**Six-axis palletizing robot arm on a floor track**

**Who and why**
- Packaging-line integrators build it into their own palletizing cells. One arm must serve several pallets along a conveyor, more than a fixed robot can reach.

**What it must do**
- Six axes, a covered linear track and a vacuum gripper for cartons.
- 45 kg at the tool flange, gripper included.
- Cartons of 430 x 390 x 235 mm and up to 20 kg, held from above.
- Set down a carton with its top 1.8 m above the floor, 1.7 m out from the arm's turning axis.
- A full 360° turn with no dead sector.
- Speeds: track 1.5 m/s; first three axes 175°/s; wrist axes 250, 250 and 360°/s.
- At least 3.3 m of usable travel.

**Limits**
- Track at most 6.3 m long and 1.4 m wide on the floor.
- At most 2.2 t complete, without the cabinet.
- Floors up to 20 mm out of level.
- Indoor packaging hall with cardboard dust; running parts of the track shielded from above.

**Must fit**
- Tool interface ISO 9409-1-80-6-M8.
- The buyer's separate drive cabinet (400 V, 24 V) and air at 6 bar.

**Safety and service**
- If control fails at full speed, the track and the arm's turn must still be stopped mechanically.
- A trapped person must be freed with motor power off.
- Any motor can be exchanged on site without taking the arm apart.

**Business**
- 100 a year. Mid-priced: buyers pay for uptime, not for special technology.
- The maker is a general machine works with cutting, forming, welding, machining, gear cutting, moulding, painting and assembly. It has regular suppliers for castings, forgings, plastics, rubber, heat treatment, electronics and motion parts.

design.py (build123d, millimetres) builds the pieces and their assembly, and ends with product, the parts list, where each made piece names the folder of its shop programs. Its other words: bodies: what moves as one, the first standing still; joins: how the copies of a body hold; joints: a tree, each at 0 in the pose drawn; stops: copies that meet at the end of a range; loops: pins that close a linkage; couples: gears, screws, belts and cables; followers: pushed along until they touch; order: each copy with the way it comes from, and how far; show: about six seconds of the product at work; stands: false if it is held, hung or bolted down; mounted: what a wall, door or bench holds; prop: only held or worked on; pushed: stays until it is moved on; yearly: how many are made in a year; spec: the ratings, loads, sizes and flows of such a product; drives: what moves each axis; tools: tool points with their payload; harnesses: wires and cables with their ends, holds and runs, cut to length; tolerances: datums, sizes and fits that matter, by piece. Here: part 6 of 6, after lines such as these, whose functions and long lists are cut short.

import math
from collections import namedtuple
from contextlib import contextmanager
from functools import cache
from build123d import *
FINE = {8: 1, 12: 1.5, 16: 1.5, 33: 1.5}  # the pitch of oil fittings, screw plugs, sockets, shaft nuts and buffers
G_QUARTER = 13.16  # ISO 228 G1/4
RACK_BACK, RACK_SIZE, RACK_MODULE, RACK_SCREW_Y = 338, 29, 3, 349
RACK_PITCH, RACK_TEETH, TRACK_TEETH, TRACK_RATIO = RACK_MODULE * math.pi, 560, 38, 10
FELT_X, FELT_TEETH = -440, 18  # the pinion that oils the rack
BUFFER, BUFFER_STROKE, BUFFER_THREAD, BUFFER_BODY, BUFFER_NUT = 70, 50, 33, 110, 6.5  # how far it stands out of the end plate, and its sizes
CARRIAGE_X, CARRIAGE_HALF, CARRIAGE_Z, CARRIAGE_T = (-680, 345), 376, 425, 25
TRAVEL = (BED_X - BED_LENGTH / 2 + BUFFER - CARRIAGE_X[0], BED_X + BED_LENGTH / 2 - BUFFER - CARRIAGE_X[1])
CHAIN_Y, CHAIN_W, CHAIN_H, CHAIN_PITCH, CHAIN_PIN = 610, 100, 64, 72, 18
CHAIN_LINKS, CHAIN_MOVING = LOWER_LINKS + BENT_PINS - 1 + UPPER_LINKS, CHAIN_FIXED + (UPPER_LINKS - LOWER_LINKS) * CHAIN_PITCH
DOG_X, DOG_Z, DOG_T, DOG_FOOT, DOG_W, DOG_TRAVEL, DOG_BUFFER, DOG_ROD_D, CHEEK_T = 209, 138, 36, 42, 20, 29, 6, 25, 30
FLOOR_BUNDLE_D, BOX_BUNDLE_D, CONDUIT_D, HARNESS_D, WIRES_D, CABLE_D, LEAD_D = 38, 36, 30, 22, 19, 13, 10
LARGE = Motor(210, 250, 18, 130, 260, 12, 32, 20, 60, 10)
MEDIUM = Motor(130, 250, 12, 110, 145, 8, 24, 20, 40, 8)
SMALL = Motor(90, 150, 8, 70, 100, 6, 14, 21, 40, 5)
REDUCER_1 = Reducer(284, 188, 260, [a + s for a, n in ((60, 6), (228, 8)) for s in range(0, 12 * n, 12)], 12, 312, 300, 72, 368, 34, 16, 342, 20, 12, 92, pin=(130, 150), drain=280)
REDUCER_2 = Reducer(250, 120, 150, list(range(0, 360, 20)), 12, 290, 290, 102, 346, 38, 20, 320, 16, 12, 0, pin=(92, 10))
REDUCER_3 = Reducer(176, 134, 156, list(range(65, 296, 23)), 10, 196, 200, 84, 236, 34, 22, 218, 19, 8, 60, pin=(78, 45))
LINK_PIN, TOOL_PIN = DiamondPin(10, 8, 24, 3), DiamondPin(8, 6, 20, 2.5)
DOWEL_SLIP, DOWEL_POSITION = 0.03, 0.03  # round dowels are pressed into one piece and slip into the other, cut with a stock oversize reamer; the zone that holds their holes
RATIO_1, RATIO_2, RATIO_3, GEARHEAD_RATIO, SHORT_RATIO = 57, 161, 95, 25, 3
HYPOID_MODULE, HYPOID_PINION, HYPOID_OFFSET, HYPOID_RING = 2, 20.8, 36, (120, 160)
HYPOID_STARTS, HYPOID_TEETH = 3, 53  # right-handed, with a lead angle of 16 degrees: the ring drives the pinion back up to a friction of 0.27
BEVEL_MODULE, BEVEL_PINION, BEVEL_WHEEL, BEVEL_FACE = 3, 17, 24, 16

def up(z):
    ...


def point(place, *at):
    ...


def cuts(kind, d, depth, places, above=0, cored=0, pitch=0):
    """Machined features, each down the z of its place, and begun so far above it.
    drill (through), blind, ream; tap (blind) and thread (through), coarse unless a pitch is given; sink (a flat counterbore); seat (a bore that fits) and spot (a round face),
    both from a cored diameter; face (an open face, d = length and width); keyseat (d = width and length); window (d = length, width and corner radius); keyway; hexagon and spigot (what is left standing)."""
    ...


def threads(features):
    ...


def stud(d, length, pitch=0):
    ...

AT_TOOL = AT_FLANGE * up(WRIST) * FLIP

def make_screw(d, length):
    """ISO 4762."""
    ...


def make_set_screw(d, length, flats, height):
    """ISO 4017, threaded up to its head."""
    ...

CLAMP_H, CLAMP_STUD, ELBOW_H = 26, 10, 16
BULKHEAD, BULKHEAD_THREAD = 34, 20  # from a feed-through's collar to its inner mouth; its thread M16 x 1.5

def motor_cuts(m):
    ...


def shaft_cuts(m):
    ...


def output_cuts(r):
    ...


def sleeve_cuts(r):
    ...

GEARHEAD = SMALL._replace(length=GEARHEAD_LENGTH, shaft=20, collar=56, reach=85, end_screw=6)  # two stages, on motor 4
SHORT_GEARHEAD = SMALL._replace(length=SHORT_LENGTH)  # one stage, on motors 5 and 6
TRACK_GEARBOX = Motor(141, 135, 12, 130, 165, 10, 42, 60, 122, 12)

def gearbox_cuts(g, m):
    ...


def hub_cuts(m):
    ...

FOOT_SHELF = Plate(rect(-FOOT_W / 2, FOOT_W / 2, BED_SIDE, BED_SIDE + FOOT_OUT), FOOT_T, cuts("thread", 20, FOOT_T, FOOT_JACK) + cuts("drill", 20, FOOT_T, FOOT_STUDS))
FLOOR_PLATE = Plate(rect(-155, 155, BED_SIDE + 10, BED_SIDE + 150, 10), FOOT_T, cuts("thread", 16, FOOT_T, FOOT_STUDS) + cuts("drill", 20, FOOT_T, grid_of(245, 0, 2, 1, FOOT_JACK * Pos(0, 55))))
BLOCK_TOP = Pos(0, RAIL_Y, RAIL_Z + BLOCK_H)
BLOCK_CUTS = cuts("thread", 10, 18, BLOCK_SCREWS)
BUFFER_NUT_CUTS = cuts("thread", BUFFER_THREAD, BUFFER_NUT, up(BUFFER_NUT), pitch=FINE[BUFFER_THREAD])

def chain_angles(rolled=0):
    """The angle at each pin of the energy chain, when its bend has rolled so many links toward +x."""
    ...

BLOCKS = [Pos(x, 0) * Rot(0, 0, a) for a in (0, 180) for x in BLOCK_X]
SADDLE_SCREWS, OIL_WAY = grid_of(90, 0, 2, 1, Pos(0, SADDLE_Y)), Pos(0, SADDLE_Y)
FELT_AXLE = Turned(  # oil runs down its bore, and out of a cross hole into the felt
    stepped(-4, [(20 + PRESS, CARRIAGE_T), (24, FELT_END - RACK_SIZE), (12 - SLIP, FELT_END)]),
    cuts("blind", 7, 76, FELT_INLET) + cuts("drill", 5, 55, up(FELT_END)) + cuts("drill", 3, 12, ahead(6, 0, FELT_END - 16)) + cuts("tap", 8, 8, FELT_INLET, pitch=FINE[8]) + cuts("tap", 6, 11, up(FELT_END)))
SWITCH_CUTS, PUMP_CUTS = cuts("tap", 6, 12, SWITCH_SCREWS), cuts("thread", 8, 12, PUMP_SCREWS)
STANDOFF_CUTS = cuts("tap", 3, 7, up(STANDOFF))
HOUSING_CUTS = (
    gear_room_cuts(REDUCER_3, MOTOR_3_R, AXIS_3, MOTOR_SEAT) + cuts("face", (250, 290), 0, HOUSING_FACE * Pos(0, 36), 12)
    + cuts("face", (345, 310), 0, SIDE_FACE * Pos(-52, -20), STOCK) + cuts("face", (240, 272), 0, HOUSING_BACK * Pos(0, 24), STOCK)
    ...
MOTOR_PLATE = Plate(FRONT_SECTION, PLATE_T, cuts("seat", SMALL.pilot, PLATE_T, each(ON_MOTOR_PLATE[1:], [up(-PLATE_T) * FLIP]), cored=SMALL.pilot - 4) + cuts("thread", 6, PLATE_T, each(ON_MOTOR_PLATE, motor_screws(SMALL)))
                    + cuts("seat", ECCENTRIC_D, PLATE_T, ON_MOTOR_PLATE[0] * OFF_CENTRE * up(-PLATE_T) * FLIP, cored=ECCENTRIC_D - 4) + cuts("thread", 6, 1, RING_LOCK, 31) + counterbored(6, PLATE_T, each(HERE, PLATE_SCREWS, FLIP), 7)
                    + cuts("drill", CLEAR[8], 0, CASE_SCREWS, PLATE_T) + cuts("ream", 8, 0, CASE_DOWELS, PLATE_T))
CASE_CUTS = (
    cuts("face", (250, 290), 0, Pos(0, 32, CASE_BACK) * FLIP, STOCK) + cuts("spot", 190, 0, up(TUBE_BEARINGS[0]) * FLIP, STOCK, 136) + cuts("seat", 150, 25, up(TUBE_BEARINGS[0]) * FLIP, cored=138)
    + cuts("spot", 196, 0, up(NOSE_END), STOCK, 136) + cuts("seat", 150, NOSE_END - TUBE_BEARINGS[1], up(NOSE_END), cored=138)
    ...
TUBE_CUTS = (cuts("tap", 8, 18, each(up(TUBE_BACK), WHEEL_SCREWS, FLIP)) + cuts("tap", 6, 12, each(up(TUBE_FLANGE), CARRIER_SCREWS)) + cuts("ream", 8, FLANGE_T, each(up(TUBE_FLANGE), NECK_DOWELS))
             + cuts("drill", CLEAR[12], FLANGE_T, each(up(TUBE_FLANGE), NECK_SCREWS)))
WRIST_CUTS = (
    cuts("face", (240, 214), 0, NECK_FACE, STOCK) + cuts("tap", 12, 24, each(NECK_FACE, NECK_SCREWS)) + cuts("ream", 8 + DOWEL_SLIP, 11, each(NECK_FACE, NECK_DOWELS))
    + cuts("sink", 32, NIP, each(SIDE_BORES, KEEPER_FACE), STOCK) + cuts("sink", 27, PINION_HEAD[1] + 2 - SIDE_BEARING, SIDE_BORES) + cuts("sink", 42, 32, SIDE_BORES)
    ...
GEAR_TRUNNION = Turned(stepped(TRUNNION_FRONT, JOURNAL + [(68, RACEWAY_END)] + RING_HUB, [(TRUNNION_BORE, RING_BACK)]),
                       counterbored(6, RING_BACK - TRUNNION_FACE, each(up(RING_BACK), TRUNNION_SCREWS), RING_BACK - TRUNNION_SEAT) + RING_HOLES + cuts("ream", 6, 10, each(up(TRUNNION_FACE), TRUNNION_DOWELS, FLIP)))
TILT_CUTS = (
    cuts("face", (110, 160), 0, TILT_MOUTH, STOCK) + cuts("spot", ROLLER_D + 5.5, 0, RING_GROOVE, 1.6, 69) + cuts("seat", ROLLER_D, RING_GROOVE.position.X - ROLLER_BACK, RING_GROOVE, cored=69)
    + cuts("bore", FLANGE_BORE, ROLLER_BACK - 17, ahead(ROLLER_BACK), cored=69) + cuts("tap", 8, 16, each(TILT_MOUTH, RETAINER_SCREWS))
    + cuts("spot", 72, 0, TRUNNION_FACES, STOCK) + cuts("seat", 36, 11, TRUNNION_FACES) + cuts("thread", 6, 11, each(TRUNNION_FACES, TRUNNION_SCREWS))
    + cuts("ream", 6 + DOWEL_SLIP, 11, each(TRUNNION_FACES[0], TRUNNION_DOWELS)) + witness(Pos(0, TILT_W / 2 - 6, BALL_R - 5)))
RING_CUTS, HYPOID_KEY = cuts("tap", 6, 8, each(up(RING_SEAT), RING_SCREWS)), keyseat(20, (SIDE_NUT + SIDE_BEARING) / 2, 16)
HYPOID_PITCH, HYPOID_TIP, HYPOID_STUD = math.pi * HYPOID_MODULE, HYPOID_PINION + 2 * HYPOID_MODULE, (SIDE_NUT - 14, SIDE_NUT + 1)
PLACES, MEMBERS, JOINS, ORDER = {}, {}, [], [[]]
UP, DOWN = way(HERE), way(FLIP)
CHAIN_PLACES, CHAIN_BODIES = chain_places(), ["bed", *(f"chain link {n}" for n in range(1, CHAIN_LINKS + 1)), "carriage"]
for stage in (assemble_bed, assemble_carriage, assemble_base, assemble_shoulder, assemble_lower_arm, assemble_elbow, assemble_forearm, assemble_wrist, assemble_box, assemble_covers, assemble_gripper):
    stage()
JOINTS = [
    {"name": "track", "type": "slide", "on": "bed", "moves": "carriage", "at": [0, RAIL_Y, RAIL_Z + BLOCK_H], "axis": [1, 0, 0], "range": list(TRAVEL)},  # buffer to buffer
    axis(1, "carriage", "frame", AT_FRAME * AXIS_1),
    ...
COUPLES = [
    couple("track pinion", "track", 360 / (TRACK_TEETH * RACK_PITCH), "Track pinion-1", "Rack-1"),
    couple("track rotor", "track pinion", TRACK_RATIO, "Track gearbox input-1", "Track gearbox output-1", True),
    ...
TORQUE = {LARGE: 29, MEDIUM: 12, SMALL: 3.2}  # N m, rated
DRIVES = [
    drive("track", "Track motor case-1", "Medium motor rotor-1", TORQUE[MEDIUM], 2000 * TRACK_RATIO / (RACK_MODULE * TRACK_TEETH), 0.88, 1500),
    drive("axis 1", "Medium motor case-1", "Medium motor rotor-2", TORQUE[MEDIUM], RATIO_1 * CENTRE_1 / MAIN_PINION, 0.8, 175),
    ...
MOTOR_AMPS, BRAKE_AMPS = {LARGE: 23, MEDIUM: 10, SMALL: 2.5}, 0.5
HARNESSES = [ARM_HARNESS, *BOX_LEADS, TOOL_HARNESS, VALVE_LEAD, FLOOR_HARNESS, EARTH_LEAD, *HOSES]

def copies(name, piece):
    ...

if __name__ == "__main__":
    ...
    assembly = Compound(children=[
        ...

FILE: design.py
        *copies("Screw M5x25", make_screw(5, 25)),  # Screw M5x25
        *copies("Screw M5x35", make_screw(5, 35)),  # Screw M5x35
        *copies("Screw M6x12", make_screw(6, 12)),  # Screw M6x12
        *copies("Screw M6x16", make_screw(6, 16)),  # Screw M6x16
        *copies("Screw M6x20", make_screw(6, 20)),  # Screw M6x20
        *copies("Screw M6x25", make_screw(6, 25)),  # Screw M6x25
        *copies("Screw M6x30", make_screw(6, 30)),  # Screw M6x30
        *copies("Screw M6x45", make_screw(6, 45)),  # Screw M6x45
        *copies("Screw M6x50", make_screw(6, 50)),  # Screw M6x50
        *copies("Screw M6x70", make_screw(6, 70)),  # Screw M6x70
        *copies("Screw M6x80", make_screw(6, 80)),  # Screw M6x80
        *copies("Screw M6x100", make_screw(6, 100)),  # Screw M6x100
        *copies("Screw M8x16", make_screw(8, 16)),  # Screw M8x16
        *copies("Screw M8x20", make_screw(8, 20)),  # Screw M8x20
        *copies("Screw M8x25", make_screw(8, 25)),  # Screw M8x25
        *copies("Screw M8x30", make_screw(8, 30)),  # Screw M8x30
        *copies("Screw M8x35", make_screw(8, 35)),  # Screw M8x35
        *copies("Screw M8x40", make_screw(8, 40)),  # Screw M8x40
        *copies("Screw M8x65", make_screw(8, 65)),  # Screw M8x65
        *copies("Screw M8x100", make_screw(8, 100)),  # Screw M8x100
        *copies("Screw M10x25", make_screw(10, 25)),  # Screw M10x25
        *copies("Screw M10x30", make_screw(10, 30)),  # Screw M10x30
        *copies("Screw M10x45", make_screw(10, 45)),  # Screw M10x45
        *copies("Screw M10x80", make_screw(10, 80)),  # Screw M10x80
        *copies("Screw M10x130", make_screw(10, 130)),  # Screw M10x130
        *copies("Screw M12x30", make_screw(12, 30)),  # Screw M12x30
        *copies("Screw M12x35", make_screw(12, 35)),  # Screw M12x35
        *copies("Screw M12x40", make_screw(12, 40)),  # Screw M12x40
        *copies("Screw M12x45", make_screw(12, 45)),  # Screw M12x45
        *copies("Screw M12x50", make_screw(12, 50)),  # Screw M12x50
        *copies("Screw M16x55", make_screw(16, 55)),  # Screw M16x55
        *copies("Screw M20x45", make_screw(20, 45)),  # Screw M20x45
        *copies("Screw M20x130", make_set_screw(20, 130, 30, 12.5)),  # Screw M20x130
    ])


def made(folder, material, finish, tapped=()):
    return {"folder": folder, "material": material, "finish": finish, **({"threads": tapped} if tapped else {})}


def bought(name, finish, grams, tapped=(), material="steel"):
    return {"bought": name, "material": material, "finish": finish, "grams": grams, **({"threads": tapped} if tapped else {})}


def standard(name):
    return {"bought": name, "finish": BLACK if "M16" in name or "M20" in name else "zinc steel"}


def show(stations):
    steps, last = [], [0] * 7
    for seconds, *goal in stations:
        count = max(abs(goal[0] - last[0]), 1)
        for k in range(1, count + 1):
            rolled, *axes = (round(a + (b - a) * k / count, 2) for a, b in zip(last, goal))
            pins = {link: a - b for n, (link, a, b) in enumerate(zip(CHAIN_BODIES[1:-1], chain_angles(rolled), chain_angles())) if n not in (0, CHAIN_LINKS - 10)}
            share = (math.acos(1 - 2 * k / count) - math.acos(1 - 2 * (k - 1) / count)) / math.pi
            steps.append({"move": {"track": 2 * CHAIN_PITCH * rolled, **{f"axis {n}": a for n, a in enumerate(axes, 1)}, **pins}, "seconds": round(seconds * share, 2), "steady": count > 1})
        last = goal
    return steps


STEEL, SHAFT_STEEL, GEAR_STEEL, IRON = "mild steel S235", "alloy steel 42CrMo4", "case-hardening steel 16MnCr5", "ductile iron"
ALLOY, CAST_ALLOY = "aluminium 6061-T6", "aluminium A356"
WHITE, BLACK, BRIGHT = "#dcdfda paint", "blackened steel", "steel"
GUIDE = "profile rail and carriage 35, flanged, 5280 long, 49.5 kN"
CHAIN = f"energy chain {CHAIN_W} x {CHAIN_H}, pitch {CHAIN_PITCH}, R 140, with end brackets"
LUBRICATOR = "automatic oil lubricator 4 l, 24 V 20 W"
VACUUM_UNIT = "multistage vacuum ejector with face seal, non-return valve, silencer, 24 V solenoid valves for suction and for blow-off, and vacuum switch"
UNION = "rotary union with slip ring for robot flange ISO 9409-1-80-6-M8: one air passage, six tracks of 2 A"
HYPOID = f"hypoid gear set {HYPOID_STARTS}:{HYPOID_TEETH} teeth, module {HYPOID_MODULE}, ring {HYPOID_RING[1]}, offset {HYPOID_OFFSET}, case-hardened and lapped"
SERVO = {m: f"AC servo motor {m.frame} mm, {TORQUE[m]} N m, {MOTOR_AMPS[m]} A, up to 5000 rpm, 400 V, with 24 V brake and resolver" for m in TORQUE}

PLANETARY = {TRACK_GEARBOX: f"planetary gearbox 140, {TRACK_RATIO}:1", GEARHEAD: f"planetary gearbox 90, {GEARHEAD_RATIO}:1, sealed, with long bearing neck",
             SHORT_GEARHEAD: f"planetary gearbox 90, {SHORT_RATIO}:1, sealed"}
CYCLOIDAL = {1: f"hollow cycloidal reducer {RATIO_1}:1, 2000 N m, with main bearings and seal", 2: f"cycloidal reducer {RATIO_2}:1, 3750 N m, with main bearings and seal",
             3: f"hollow cycloidal reducer {RATIO_3}:1, 1600 N m, with main bearings and seal"}
PAYLOAD = 45  # kg at the flange, of which the gripper takes 22
DOWELLED = {"Arm housing": HOUSING_CUTS, "Motor plate": MOTOR_PLATE.cuts, "Gear case": CASE_CUTS, "Forearm tube": TUBE_CUTS, "Wrist housing": WRIST_CUTS,
            "Gear trunnion": GEAR_TRUNNION.cuts, "Tilt housing": TILT_CUTS}
TOLERANCES = {name: {"features": [{"at": point(c.place, 0, 0, -c.depth / 2), "d": c.d, "position": DOWEL_POSITION} for c in features if c.kind == "ream" and c.d != LINK_PIN.head]}
              for name, features in DOWELLED.items()}

product = {
    "name": "Six-axis palletizing robot on a floor track",
    "yearly": 100,
    "pieces": {
        "Beam": made("beam", STEEL, WHITE),
        "Cross member": made("cross_member", STEEL, WHITE),
        "Tray arm": made("tray_arm", STEEL, WHITE),
        "Rail pad": made("rail_pad", STEEL, WHITE),
        "End plate": made("end_plate", STEEL, WHITE),
        "Foot gusset": made("foot_gusset", STEEL, WHITE),
        "Limit flag": made("limit_flag", STEEL, WHITE),
        "Tray pad": made("tray_pad", STEEL, WHITE),
        "Guard floor": made("guard_floor", STEEL, WHITE),
        "Carriage plate": made("carriage_plate", STEEL, WHITE),
        "Riser foot plate": made("riser_foot_plate", STEEL, WHITE),
        "Riser top plate": made("riser_top_plate", STEEL, WHITE),
        "Riser rib": made("riser_rib", STEEL, WHITE),
        "Hub cover": made("hub_cover", STEEL, WHITE),
        "Deck support": made("deck_support", STEEL, WHITE),
        "Deck": made("deck", STEEL, WHITE),
        "Rack roof": made("rack_roof", STEEL, WHITE),
        "Skirt": made("skirt", STEEL, WHITE),
        "Drive guard": made("drive_guard", STEEL, WHITE),
        "Switch hood": made("switch_hood", STEEL, WHITE),
        "Chain bracket": made("chain_bracket", STEEL, WHITE),
        "Lubricator bracket": made("lubricator_bracket", STEEL, WHITE),
        "Foot shelf": made("foot_shelf", STEEL, WHITE, threads(FOOT_SHELF.cuts)),
        "Floor plate": made("floor_plate", STEEL, WHITE, threads(FLOOR_PLATE.cuts)),
        "Chain tray": made("chain_tray", STEEL, "#e8b012 paint"),
        "Carton guide": made("carton_guide", STEEL, "zinc steel"),
        "Wire bracket": made("wire_bracket", STEEL, "zinc steel"),
        "Saddle": made("saddle", STEEL, BLACK),
        "Riser column": made("riser_column", STEEL, WHITE),
        "Base": made("base", IRON, WHITE),
        "Frame": made("frame", IRON, WHITE),
        "Lower arm": made("lower_arm", IRON, WHITE),
        "Arm housing": made("arm_housing", CAST_ALLOY, WHITE),
        "Gear case": made("gear_case", CAST_ALLOY, WHITE),
        "Forearm tube": made("forearm_tube", CAST_ALLOY, WHITE),
        "Wrist housing": made("wrist_housing", CAST_ALLOY, WHITE),
        "Tilt housing": made("tilt_housing", CAST_ALLOY, WHITE),
        "Connection box": made("connection_box", CAST_ALLOY, "black paint"),
        "Motor lid": made("motor_lid", CAST_ALLOY, WHITE),
        "Rear cover": made("rear_cover", CAST_ALLOY, WHITE),
        "Side cover": made("side_cover", CAST_ALLOY, WHITE),
        "Track pinion": made("track_pinion", GEAR_STEEL, "ground steel"),
        "Centre gear 1": made("centre_gear_1", GEAR_STEEL, "ground steel"),
        "Centre gear 3": made("centre_gear_3", GEAR_STEEL, "ground steel"),
        "Motor pinion": made("motor_pinion", GEAR_STEEL, "ground steel"),
        "Axis 4 pinion": made("axis_4_pinion", GEAR_STEEL, "ground steel"),
        "Axis 5 pinion": made("axis_5_pinion", GEAR_STEEL, "ground steel"),
        "Axis 4 wheel": made("axis_4_wheel", GEAR_STEEL, "ground steel"),
        "Axis 5 wheel": made("axis_5_wheel", GEAR_STEEL, "ground steel"),
        "Hollow shaft gear": made("hollow_shaft_gear", GEAR_STEEL, "ground steel"),
        "Centre shaft gear": made("centre_shaft_gear", GEAR_STEEL, "ground steel"),
        "Wrist gear": made("wrist_gear", GEAR_STEEL, "ground steel"),
        "Guide sleeve": made("guide_sleeve", SHAFT_STEEL, BLACK),
        "Felt axle": made("felt_axle", STEEL, BLACK, threads(FELT_AXLE.cuts)),
        "Stop pin": made("stop_pin", SHAFT_STEEL, "zinc steel"),
        "Cable tube 1": made("cable_tube_1", STEEL, BLACK),
        "Cable tube 3": made("cable_tube_3", STEEL, BLACK),
        "Seal sleeve": made("seal_sleeve", SHAFT_STEEL, "ground steel"),
        "Eccentric ring": made("eccentric_ring", SHAFT_STEEL, BRIGHT),
        "Hollow shaft": made("hollow_shaft", SHAFT_STEEL, BRIGHT),
        "Centre shaft": made("centre_shaft", SHAFT_STEEL, BRIGHT),
        "Coupling": made("coupling", SHAFT_STEEL, BRIGHT),
        "Shaft carrier": made("shaft_carrier", ALLOY, "aluminium"),
        "Wrist cover": made("wrist_cover", ALLOY, WHITE),
        "Gear trunnion": made("gear_trunnion", SHAFT_STEEL, BRIGHT),
        "Hollow trunnion": made("hollow_trunnion", SHAFT_STEEL, BRIGHT),
        "Cross shaft": made("cross_shaft", SHAFT_STEEL, BRIGHT),
        "Tool flange": made("tool_flange", SHAFT_STEEL, BLACK),
        "Flange spacer": made("flange_spacer", SHAFT_STEEL, BRIGHT),
        "Tool cone": made("tool_cone", ALLOY, "aluminium"),
        "Bearing keeper": made("bearing_keeper", STEEL, BLACK),
        "Carrier keeper": made("carrier_keeper", STEEL, BLACK),
        "Sync plate": made("sync_plate", STEEL, WHITE),
        "Button guard": made("button_guard", ALLOY, "black paint"),
        "Stop dog": made("stop_dog", SHAFT_STEEL, BLACK),
        "Motor plate": made("motor_plate", ALLOY, WHITE),
        "Bearing retainer": made("bearing_retainer", STEEL, BLACK),
        "Gripper plate": made("gripper_plate", ALLOY, "aluminium"),
        "End cap": made("end_cap", ALLOY, "#1656a8 paint"),
        "Box gasket": made("box_gasket", "rubber NBR", "black rubber"),
        "Rear gasket": made("rear_gasket", "rubber NBR", "black rubber"),
        "Side gasket": made("side_gasket", "rubber NBR", "black rubber"),
        "Cap gasket": made("cap_gasket", "rubber NBR", "black rubber"),
        "Gripper body": made("gripper_body", "aluminium 6063-T6", "aluminium"),
        "Measurement board": made("measurement_board", "FR4", "green"),
        "Brake board": made("brake_board", "FR4", "green"),
        "Deck bearer": made("deck_bearer", STEEL, WHITE),
        "Crush tube": made("crush_tube", "structural steel S355", "zinc steel"),
        "Tube liner": made("tube_liner", "acetal (POM)", "black plastic"),
        "Cable guide": made("cable_guide", "acetal (POM)", "black plastic"),
        "Rail": bought(GUIDE, "ground steel", 33300),
        "Guide block": bought(GUIDE, "ground steel", 1560, threads(BLOCK_CUTS)),
        "Rack": bought("gear rack, module 3, 29 x 29, hardened, matched set of three lengths of 1760", BLACK, 30300),
        "Felt pinion": bought(f"felt lubricating pinion, module {RACK_MODULE}, {FELT_TEETH} teeth", "#d8d0b8 plastic", 25, material="felt"),
        "Buffer": bought("hydraulic safety shock absorber M33 x 1.5, stroke 50, 650 J", BLACK, 630, stud(BUFFER_THREAD, BUFFER_BODY, FINE[BUFFER_THREAD])),
        "Buffer nut": bought("thin lock nut M33 x 1.5", BLACK, 23, threads(BUFFER_NUT_CUTS)),
        "Chain link": bought(CHAIN, "black plastic", 85, material="PA6-GF30"),
        "Chain fixed end": bought(CHAIN, "black plastic", 125, material="PA6-GF30"),
        "Chain moving end": bought(CHAIN, "black plastic", 125, material="PA6-GF30"),
        "Chain pin": bought(CHAIN, "#d8cf1e plastic", 3, material="PA6-GF30"),
        "Limit switch": bought("inductive limit switch 40 x 40, 24 V, range 20 mm, normally closed", "#cfd3b8 plastic", 220, threads(SWITCH_CUTS), "PBT-GF30"),
        "Lubricator head": bought(LUBRICATOR, "#f5a400 plastic", 2100, threads(PUMP_CUTS), "ABS"),
        "Lubricator tank": bought(LUBRICATOR, "#4a3020 plastic", 3600, material="PC"),
        "Lubricator keypad": bought(LUBRICATOR, "black plastic", 40, material="PC"),
        "Lubricator gauge": bought(LUBRICATOR, "chrome", 90),
        "Lubricator cap": bought(LUBRICATOR, "#e0500f plastic", 15, material="PP"),
        "Oil distributor": bought("oil metering distributor, 5 outlets", "aluminium", 160, material="aluminium"),
        "Oil elbow": bought("push-in elbow M8 x 1, hose 4", "brass", 14, stud(8, 6, FINE[8]), "brass"),
        "Air fitting": bought("push-in bulkhead fitting M16 x 1.5, hose 8", "nickel", 45, stud(16, BULKHEAD_THREAD, FINE[16]), "brass"),
        "Air elbow": bought("push-in bulkhead elbow M16 x 1.5, swivelling, hose 8", "nickel", 55, stud(16, BULKHEAD_THREAD, FINE[16]), "brass"),
        "Vacuum fitting": bought("push-in fitting G1/4, hose 12", "nickel", 30, stud(G_QUARTER, 6), "brass"),
        "Port stopper": bought("flush screw plug DIN 906 G1/4", "brass", 7, stud(G_QUARTER, 7), "brass"),
        "Oil plug": bought("screw plug DIN 908 M12 x 1.5 with seal", BLACK, 16, stud(12, 10, FINE[12])),
        "Access plug": bought("screw plug DIN 908 M12 x 1.5 with seal, painted", WHITE, 16, stud(12, 10, FINE[12])),
        "Lead clamp": bought(f"lined cable clamp {LEAD_D} mm with M8 stud", "zinc steel", 45, stud(8, CLAMP_STUD)),
        "Cable clamp": bought(f"lined cable clamp {CABLE_D} mm with M8 stud", "zinc steel", 45, stud(8, CLAMP_STUD)),
        "Wire clamp": bought(f"lined cable clamp {WIRES_D} mm with M8 stud", "zinc steel", 45, stud(8, CLAMP_STUD)),
        "Harness clamp": bought(f"lined cable clamp {HARNESS_D} mm with M8 stud", "zinc steel", 45, stud(8, CLAMP_STUD)),
        "Conduit clamp": bought(f"lined cable clamp {CONDUIT_D} mm with M8 stud", "zinc steel", 45, stud(8, CLAMP_STUD)),
        "Bundle clamp": bought(f"lined cable clamp {BOX_BUNDLE_D} mm with M8 stud", "zinc steel", 50, stud(8, CLAMP_STUD)),
        "Conduit bush": bought("flanged plain bush 30 x 52 x 20, POM", "black plastic", 40, material="POM"),
        "Large motor case": bought(SERVO[LARGE], WHITE, 9000, threads(motor_cuts(LARGE)), "aluminium"),
        "Large motor stator": bought(SERVO[LARGE], "copper", 9500),
        "Large motor brake": bought(SERVO[LARGE], BLACK, 3000),
        "Large motor resolver": bought(SERVO[LARGE], "copper", 300),
        "Large motor rotor": bought(SERVO[LARGE], BRIGHT, 5200, threads(shaft_cuts(LARGE))),
        "Medium motor case": bought(SERVO[MEDIUM], WHITE, 3600, threads(motor_cuts(MEDIUM)), "aluminium"),
        "Medium motor stator": bought(SERVO[MEDIUM], "copper", 4900),
        "Medium motor brake": bought(SERVO[MEDIUM], BLACK, 1400),
        "Medium motor resolver": bought(SERVO[MEDIUM], "copper", 200),
        "Medium motor rotor": bought(SERVO[MEDIUM], BRIGHT, 2400, threads(shaft_cuts(MEDIUM))),
        "Small motor case": bought(SERVO[SMALL], "black paint", 1100, threads(motor_cuts(SMALL)), "aluminium"),
        "Small motor stator": bought(SERVO[SMALL], "copper", 1400),
        "Small motor brake": bought(SERVO[SMALL], BLACK, 450),
        "Small motor resolver": bought(SERVO[SMALL], "copper", 100),
        "Small motor rotor": bought(SERVO[SMALL], BRIGHT, 650, threads(shaft_cuts(SMALL))),
        "Track motor case": bought(SERVO[MEDIUM], "black paint", 3600, material="aluminium"),
        "Track gearbox case": bought(PLANETARY[TRACK_GEARBOX], BLACK, 11000, threads(gearbox_cuts(TRACK_GEARBOX, MEDIUM))),
        "Track gearbox output": bought(PLANETARY[TRACK_GEARBOX], BRIGHT, 3200, threads(shaft_cuts(TRACK_GEARBOX))),
        "Track gearbox input": bought(PLANETARY[TRACK_GEARBOX], BRIGHT, 320, threads(hub_cuts(MEDIUM))),
        "Gearhead case": bought(PLANETARY[GEARHEAD], BLACK, 2900),
        "Gearhead output": bought(PLANETARY[GEARHEAD], BRIGHT, 430, threads(shaft_cuts(GEARHEAD))),
        "Gearhead input": bought(PLANETARY[GEARHEAD], BRIGHT, 210, threads(hub_cuts(SMALL))),
        "Short gearhead case": bought(PLANETARY[SHORT_GEARHEAD], BLACK, 1800),
        "Short gearhead output": bought(PLANETARY[SHORT_GEARHEAD], BRIGHT, 100, threads(shaft_cuts(SHORT_GEARHEAD))),
        "Short gearhead input": bought(PLANETARY[SHORT_GEARHEAD], BRIGHT, 210, threads(hub_cuts(SMALL))),
        "Reducer 1 case": bought(CYCLOIDAL[1], WHITE, 7200),
        "Reducer 1 output": bought(CYCLOIDAL[1], BRIGHT, 27000, threads(output_cuts(REDUCER_1))),
        "Reducer 1 sleeve": bought(CYCLOIDAL[1], BRIGHT, 3300, threads(sleeve_cuts(REDUCER_1))),
        "Reducer 2 case": bought(CYCLOIDAL[2], WHITE, 16000),
        "Reducer 2 output": bought(CYCLOIDAL[2], BRIGHT, 23000, threads(output_cuts(REDUCER_2))),
        "Reducer 3 case": bought(CYCLOIDAL[3], WHITE, 6500),
        "Reducer 3 output": bought(CYCLOIDAL[3], BRIGHT, 10500, threads(output_cuts(REDUCER_3))),
        "Reducer 3 sleeve": bought(CYCLOIDAL[3], BRIGHT, 2800, threads(sleeve_cuts(REDUCER_3))),
        "Reducer 1 seal": bought(CYCLOIDAL[1], "black rubber", 90, material="rubber"),
        "Reducer 1 O-ring": bought("O-ring 295 x 2, nbr", "black rubber", 4, material="rubber"),
        "Reducer 3 seal": bought(CYCLOIDAL[3], "black rubber", 55, material="rubber"),
        "Tube shim": bought("ground shim ring 110 x 124, from a set 0.3 to 0.7 thick", BRIGHT, 10),
        "Trunnion shim": bought("ground shim ring 60 x 68, from a set 0.3 to 0.7 thick", BRIGHT, 3),
        "Ring shim": bought("ground shim ring 120 x 148 with eight holes, from a set 0.3 to 0.7 thick", BRIGHT, 22),
        "Bevel pinion shim": bought("ground shim ring 20 x 35, from a set 0.3 to 0.7 thick", BRIGHT, 3),
        "Bevel wheel shim": bought("ground shim ring 28 x 54, from a set 0.3 to 0.7 thick", BRIGHT, 7),
        "Steady bush": bought("sintered bronze bush 20 x 26 x 20, oil-filled", "brass", 29, material="bronze"),
        "Button boot": bought("sealing boot for a push button, 9 mm hole", "black rubber", 1, material="silicone"),
        "Reducer 2 input gear": bought(CYCLOIDAL[2], BRIGHT, 560),
        "Hypoid ring": bought(HYPOID, "ground steel", 950, threads(RING_CUTS)),
        "Hypoid pinion": bought(HYPOID, "ground steel", 590, [{**stud(16, 0, FINE[16])[0], "from": [0, 0, HYPOID_STUD[1]], "to": [0, 0, HYPOID_STUD[0]]}]),
        "Bevel pinion": bought(f"bevel gear m {BEVEL_MODULE}, {BEVEL_PINION} teeth, case-hardened, lapped with its mate, hexagon bore", "ground steel", 140),
        "Bevel wheel": bought(f"bevel gear m {BEVEL_MODULE}, {BEVEL_WHEEL} teeth, case-hardened, lapped with its mate, hexagon bore", "ground steel", 480),
        "Bearing 32922 outer": bought("taper roller bearing 32922, 110 x 150 x 25", "ground steel", 625),
        "Bearing 32922 inner": bought("taper roller bearing 32922, 110 x 150 x 25", "ground steel", 625),
        "Bearing 32912 outer": bought("taper roller bearing 32912, 60 x 85 x 17", "ground steel", 140),
        "Bearing 32912 inner": bought("taper roller bearing 32912, 60 x 85 x 17", "ground steel", 140),
        "Bearing 6908 outer": bought("ball bearing 6908, 40 x 62 x 12", "ground steel", 55),
        "Bearing 6908 inner": bought("ball bearing 6908, 40 x 62 x 12", "ground steel", 55),
        "Bearing 6903 outer": bought("ball bearing 6903, 17 x 30 x 7", "ground steel", 9),
        "Bearing 6903 inner": bought("ball bearing 6903, 17 x 30 x 7", "ground steel", 9),
        "Bearing 6009 outer": bought("ball bearing 6009, 45 x 75 x 16", "ground steel", 122),
        "Bearing 6009 inner": bought("ball bearing 6009, 45 x 75 x 16", "ground steel", 122),
        "Bearing 7304 outer": bought("angular contact ball bearing 7304 B, 20 x 52 x 15, for pairing", "ground steel", 72),
        "Bearing 7304 inner": bought("angular contact ball bearing 7304 B, 20 x 52 x 15, for pairing", "ground steel", 72),
        "Bearing RB5013 outer": bought("crossed roller bearing RB5013, 50 x 80 x 13", "ground steel", 135),
        "Bearing RB5013 inner": bought("crossed roller bearing RB5013, 50 x 80 x 13", "ground steel", 135),
        "Needle bearing HK2016": bought("needle bearing HK2016, 20 x 26 x 16", "ground steel", 19),
        "Needle bearing HK2020": bought("needle bearing HK2020, 20 x 26 x 20", "ground steel", 24),
        "Needle bearing HK2520": bought("needle bearing HK2520, 25 x 32 x 20", "ground steel", 33),
        "Thrust bearing AXK2035": bought("needle thrust bearing AXK2035 with two washers", "ground steel", 15),
        "Seal 125x150x12": bought("rotary shaft seal 125 x 150 x 12, type A, nbr", "black rubber", 130, material="rubber"),
        "Seal 60x72x8": bought("rotary shaft seal 60 x 72 x 8, type A, with garter spring, for 0.5 bar, nbr", "black rubber", 20, material="rubber"),
        "Seal 42x55x8": bought("rotary shaft seal 42 x 55 x 8, type A, nbr", "black rubber", 15, material="rubber"),
        "Seal 20x28x4": bought("rotary shaft seal 20 x 28 x 4, slim, nbr", "black rubber", 2, material="rubber"),
        "Damper": bought("polyurethane stop buffer 36 x 34, 95 Shore A, with steel foot", "black plastic", 45, material="polyurethane"),
        "Dog buffer": bought("polyurethane washer 32 x 25 x 6, 95 Shore A", "black plastic", 2, material="polyurethane"),
        "Damper pad": bought("polyurethane stop pad 64 x 56 x 18 with steel sleeve", "black plastic", 75, material="polyurethane"),
        "Port plug": bought("oval blanking plug 96 x 66", "black rubber", 28, material="rubber"),
        "Neck cap": bought("oval blanking plug 56 x 20", "black rubber", 6, material="rubber"),
        "Standoff": bought("hexagon standoff M3 x 10, male and female", "brass", 2, stud(3, 5) + threads(STANDOFF_CUTS), "brass"),
        "Brake button": bought("sealed push button for boards, momentary, 24 V 3 A", "black plastic", 3, material="PA6"),
        "Battery": bought("lithium battery pack 7.2 V 2.6 Ah in a plastic case, not rechargeable, with fuse and leads", "blue plastic", 45, material="ABS"),
        "Power socket": bought("heavy-duty modular panel socket, size 16B, 500 V: 4 contacts of 40 A, 24 of 16 A, and PE", "dark grey paint", 260, material="aluminium"),
        "Signal socket": bought("M23 flange socket, 8 pins", "nickel", 45, material="brass"),
        "Tool socket": bought("M12 bulkhead feed-through, 5 pins, plugged on both sides, thread M16 x 1.5", "nickel", 35, stud(16, BULKHEAD_THREAD, FINE[16]), "brass"),
        "Suction cup": bought("bellows suction cup 52 mm, 2.5 folds, silicone, 66 N", "#d9d5c0 plastic", 16, material="silicone"),
        "Cup valve": bought("suction cup fitting G1/4 with ball check valve", "dark grey paint", 22, stud(G_QUARTER, 7), "aluminium"),
        "Ejector": bought(VACUUM_UNIT, "black plastic", 380, material="PA6"),
        "Ejector valve": bought(VACUUM_UNIT, "#d6d2bd plastic", 220, material="PA6"),
        "O-ring": {"bought": "ORING 20x2"},
        "Small O-ring": {"bought": "ORING 6x2"},
        "Retainer O-ring": {"bought": "ORING 80x2"},
        "Carton": {**bought("filled carton", "#a97c45 paint", 12000, material="card"), "prop": True},
        "Key 5x16": bought("parallel key DIN 6885 A 5 x 5 x 16", BRIGHT, 3),
        "Key 6x16": bought("parallel key DIN 6885 A 6 x 6 x 16", BRIGHT, 4),
        "Dowel 6x16": {"bought": "ISO2338 6x16"},
        "Dowel 8x20": {"bought": "ISO2338 8x20"},
        "Dowel 8x35": {"bought": "ISO2338 8x35"},
        "Diamond pin 8": bought("diamond locating pin, head 8 g6, shank 6 p6, 20 long, hardened", "ground steel", 5),
        "Diamond pin 10": bought("diamond locating pin, head 10 g6, shank 8 p6, 24 long, hardened", "ground steel", 10),
        "Dog rod": bought("ground shaft 25 f7 x 300, 42CrMo4 quenched and tempered", "ground steel", 1155),
        "Stud M16x150": standard("ROD M16x150"),
        "Nut M6": standard("ISO4032 M6"),
        "Nut M16": standard("ISO4032 M16"),
        "Nut M20": standard("ISO4032 M20"),
        "Shaft nut": bought("thin lock nut M16 x 1.5", BLACK, 18, threads(cuts("thread", 16, 8, up(8), pitch=FINE[16]))),
        "Washer M8": standard("ISO7089 M8"),
        "Washer M10": standard("ISO7089 M10"),
        "Washer M12": standard("ISO7089 M12"),
        "Washer M16": standard("ISO7089 M16"),
        "Large washer M5": bought("shaft end washer M5", BLACK, 7),
        "Large washer M6": bought("shaft end washer M6", BLACK, 10),
        "Large washer M8": bought("shaft end washer M8", BLACK, 23),
        "Large washer M12": bought("shaft end washer M12", BLACK, 94),
        "Large washer M16": bought("heavy washer DIN 7349 M16", BLACK, 48),
        "Union rotor": bought(UNION, "aluminium", 1500, material="aluminium"),
        "Union stator": bought(UNION, "aluminium", 1100, material="aluminium"),
        "Button screw M5x12": standard("ISO7380 M5x12"),
        "Button screw M6x10": standard("ISO7380 M6x10"),
        "Button screw M6x12": standard("ISO7380 M6x12"),
        "Button screw M6x16": standard("ISO7380 M6x16"),
        "Button screw M8x20": standard("ISO7380 M8x20"),
        "Set screw M6x30": bought("set screw ISO 4026 M6 x 30", BLACK, 5, stud(6, 30)),
        "Set screw M6x12": bought("set screw ISO 4026 M6 x 12", BLACK, 2, stud(6, 12)),
        "Screw M3x6": standard("ISO4762 M3x6"),
        "Screw M3x8": standard("ISO4762 M3x8"),
        "Screw M4x10": standard("ISO4762 M4x10"),
        "Screw M4x20": standard("ISO4762 M4x20"),
        "Screw M5x8": standard("ISO4762 M5x8"),
        "Screw M5x12": standard("ISO4762 M5x12"),
        "Screw M5x16": standard("ISO4762 M5x16"),
        "Screw M5x20": standard("ISO4762 M5x20"),
        "Screw M5x25": standard("ISO4762 M5x25"),
        "Screw M5x35": standard("ISO4762 M5x35"),
        "Screw M6x12": standard("ISO4762 M6x12"),
        "Screw M6x16": standard("ISO4762 M6x16"),
        "Screw M6x20": standard("ISO4762 M6x20"),
        "Screw M6x25": standard("ISO4762 M6x25"),
        "Screw M6x30": standard("ISO4762 M6x30"),
        "Screw M6x45": standard("ISO4762 M6x45"),
        "Screw M6x50": standard("ISO4762 M6x50"),
        "Screw M6x70": standard("ISO4762 M6x70"),
        "Screw M6x80": standard("ISO4762 M6x80"),
        "Screw M6x100": standard("ISO4762 M6x100"),
        "Screw M8x16": standard("ISO4762 M8x16"),
        "Screw M8x20": standard("ISO4762 M8x20"),
        "Screw M8x25": standard("ISO4762 M8x25"),
        "Screw M8x30": standard("ISO4762 M8x30"),
        "Screw M8x35": standard("ISO4762 M8x35"),
        "Screw M8x40": standard("ISO4762 M8x40"),
        "Screw M8x65": standard("ISO4762 M8x65"),
        "Screw M8x100": standard("ISO4762 M8x100"),
        "Screw M10x25": standard("ISO4762 M10x25"),
        "Screw M10x30": standard("ISO4762 M10x30"),
        "Screw M10x45": standard("ISO4762 M10x45"),
        "Screw M10x80": standard("ISO4762 M10x80"),
        "Screw M10x130": standard("ISO4762 M10x130"),
        "Screw M12x30": standard("ISO4762 M12x30"),
        "Screw M12x35": standard("ISO4762 M12x35"),
        "Screw M12x40": standard("ISO4762 M12x40"),
        "Screw M12x45": standard("ISO4762 M12x45"),
        "Screw M12x50": standard("ISO4762 M12x50"),
        "Screw M16x55": standard("ISO4762 M16x55"),
        "Screw M20x45": standard("ISO4762 M20x45"),
        "Screw M20x130": standard("ISO4017 M20x130"),
    },
    "bodies": MEMBERS,
    "joins": JOINS,
    "tolerances": TOLERANCES,
    "joints": JOINTS,
    "loops": [{"between": CHAIN_BODIES[-2:], "at": point(CHAIN_PLACES[-1]), "axis": [0, 1, 0]}],
    "couples": COUPLES,
    "drives": DRIVES,
    "followers": [{"joint": "stop dog", "between": ["Stop dog-1", "Stop pin-1"], "pushed": True}],
    "stops": [{"joint": "track", "at": TRAVEL[0], "between": ["Carriage plate-1", "Buffer-5"]}, {"joint": "track", "at": TRAVEL[1], "between": ["Carriage plate-1", "Buffer-1"]},
              *[{"joint": "stop dog", "at": end, "between": ["Stop dog-1", f"Dog buffer-{n}"]} for n, end in enumerate((-DOG_TRAVEL, DOG_TRAVEL), 1)]],
    "tools": [{"on": "Tool flange-1", "at": point(AT_TOOL), "payload_kg": PAYLOAD}],
    "harnesses": HARNESSES,
    "order": ORDER[0],
    "stands": False,
    "mounted": [f"Floor plate-{n}" for n in range(1, len(PLACES["Floor plate"]) + 1)],
    "show": show([
        (0.7, 0, 0, -12, -20, 0, 8, 0),
        (1.5, -6, -130, -12, -20, 0, 8, -130),
        (0.5, -6, -130, -12, -20, 50, 8, -130),
        (0.5, -6, -130, -12, -20, 0, 8, -130),
        (1, -6, -130, -66, -28, 0, -38, -130),
        (0.8, -6, -130, -20, -30, 0, 10, -130),
        (2, 3, 55, -20, -30, 0, 10, 55),
        (1.4, 0, 0, 0, 0, 0, 0, 0),
    ]),
    "spec": {
        "grams": 1954000,
        "loads": [{"on": "Tool flange-1", "newtons": round(9.81 * PAYLOAD), "way": DOWN, "at": point(AT_TOOL)}],
        "flows": [{"of": "oil", "bar": 2, "in": point(BLOCKS[0] * OIL_WAY, 0, 0, CARRIAGE_Z - 3), "out": point(BLOCKS[0] * BLOCK_TOP, 0, 0, -3), "bore": 2}],
    },
}
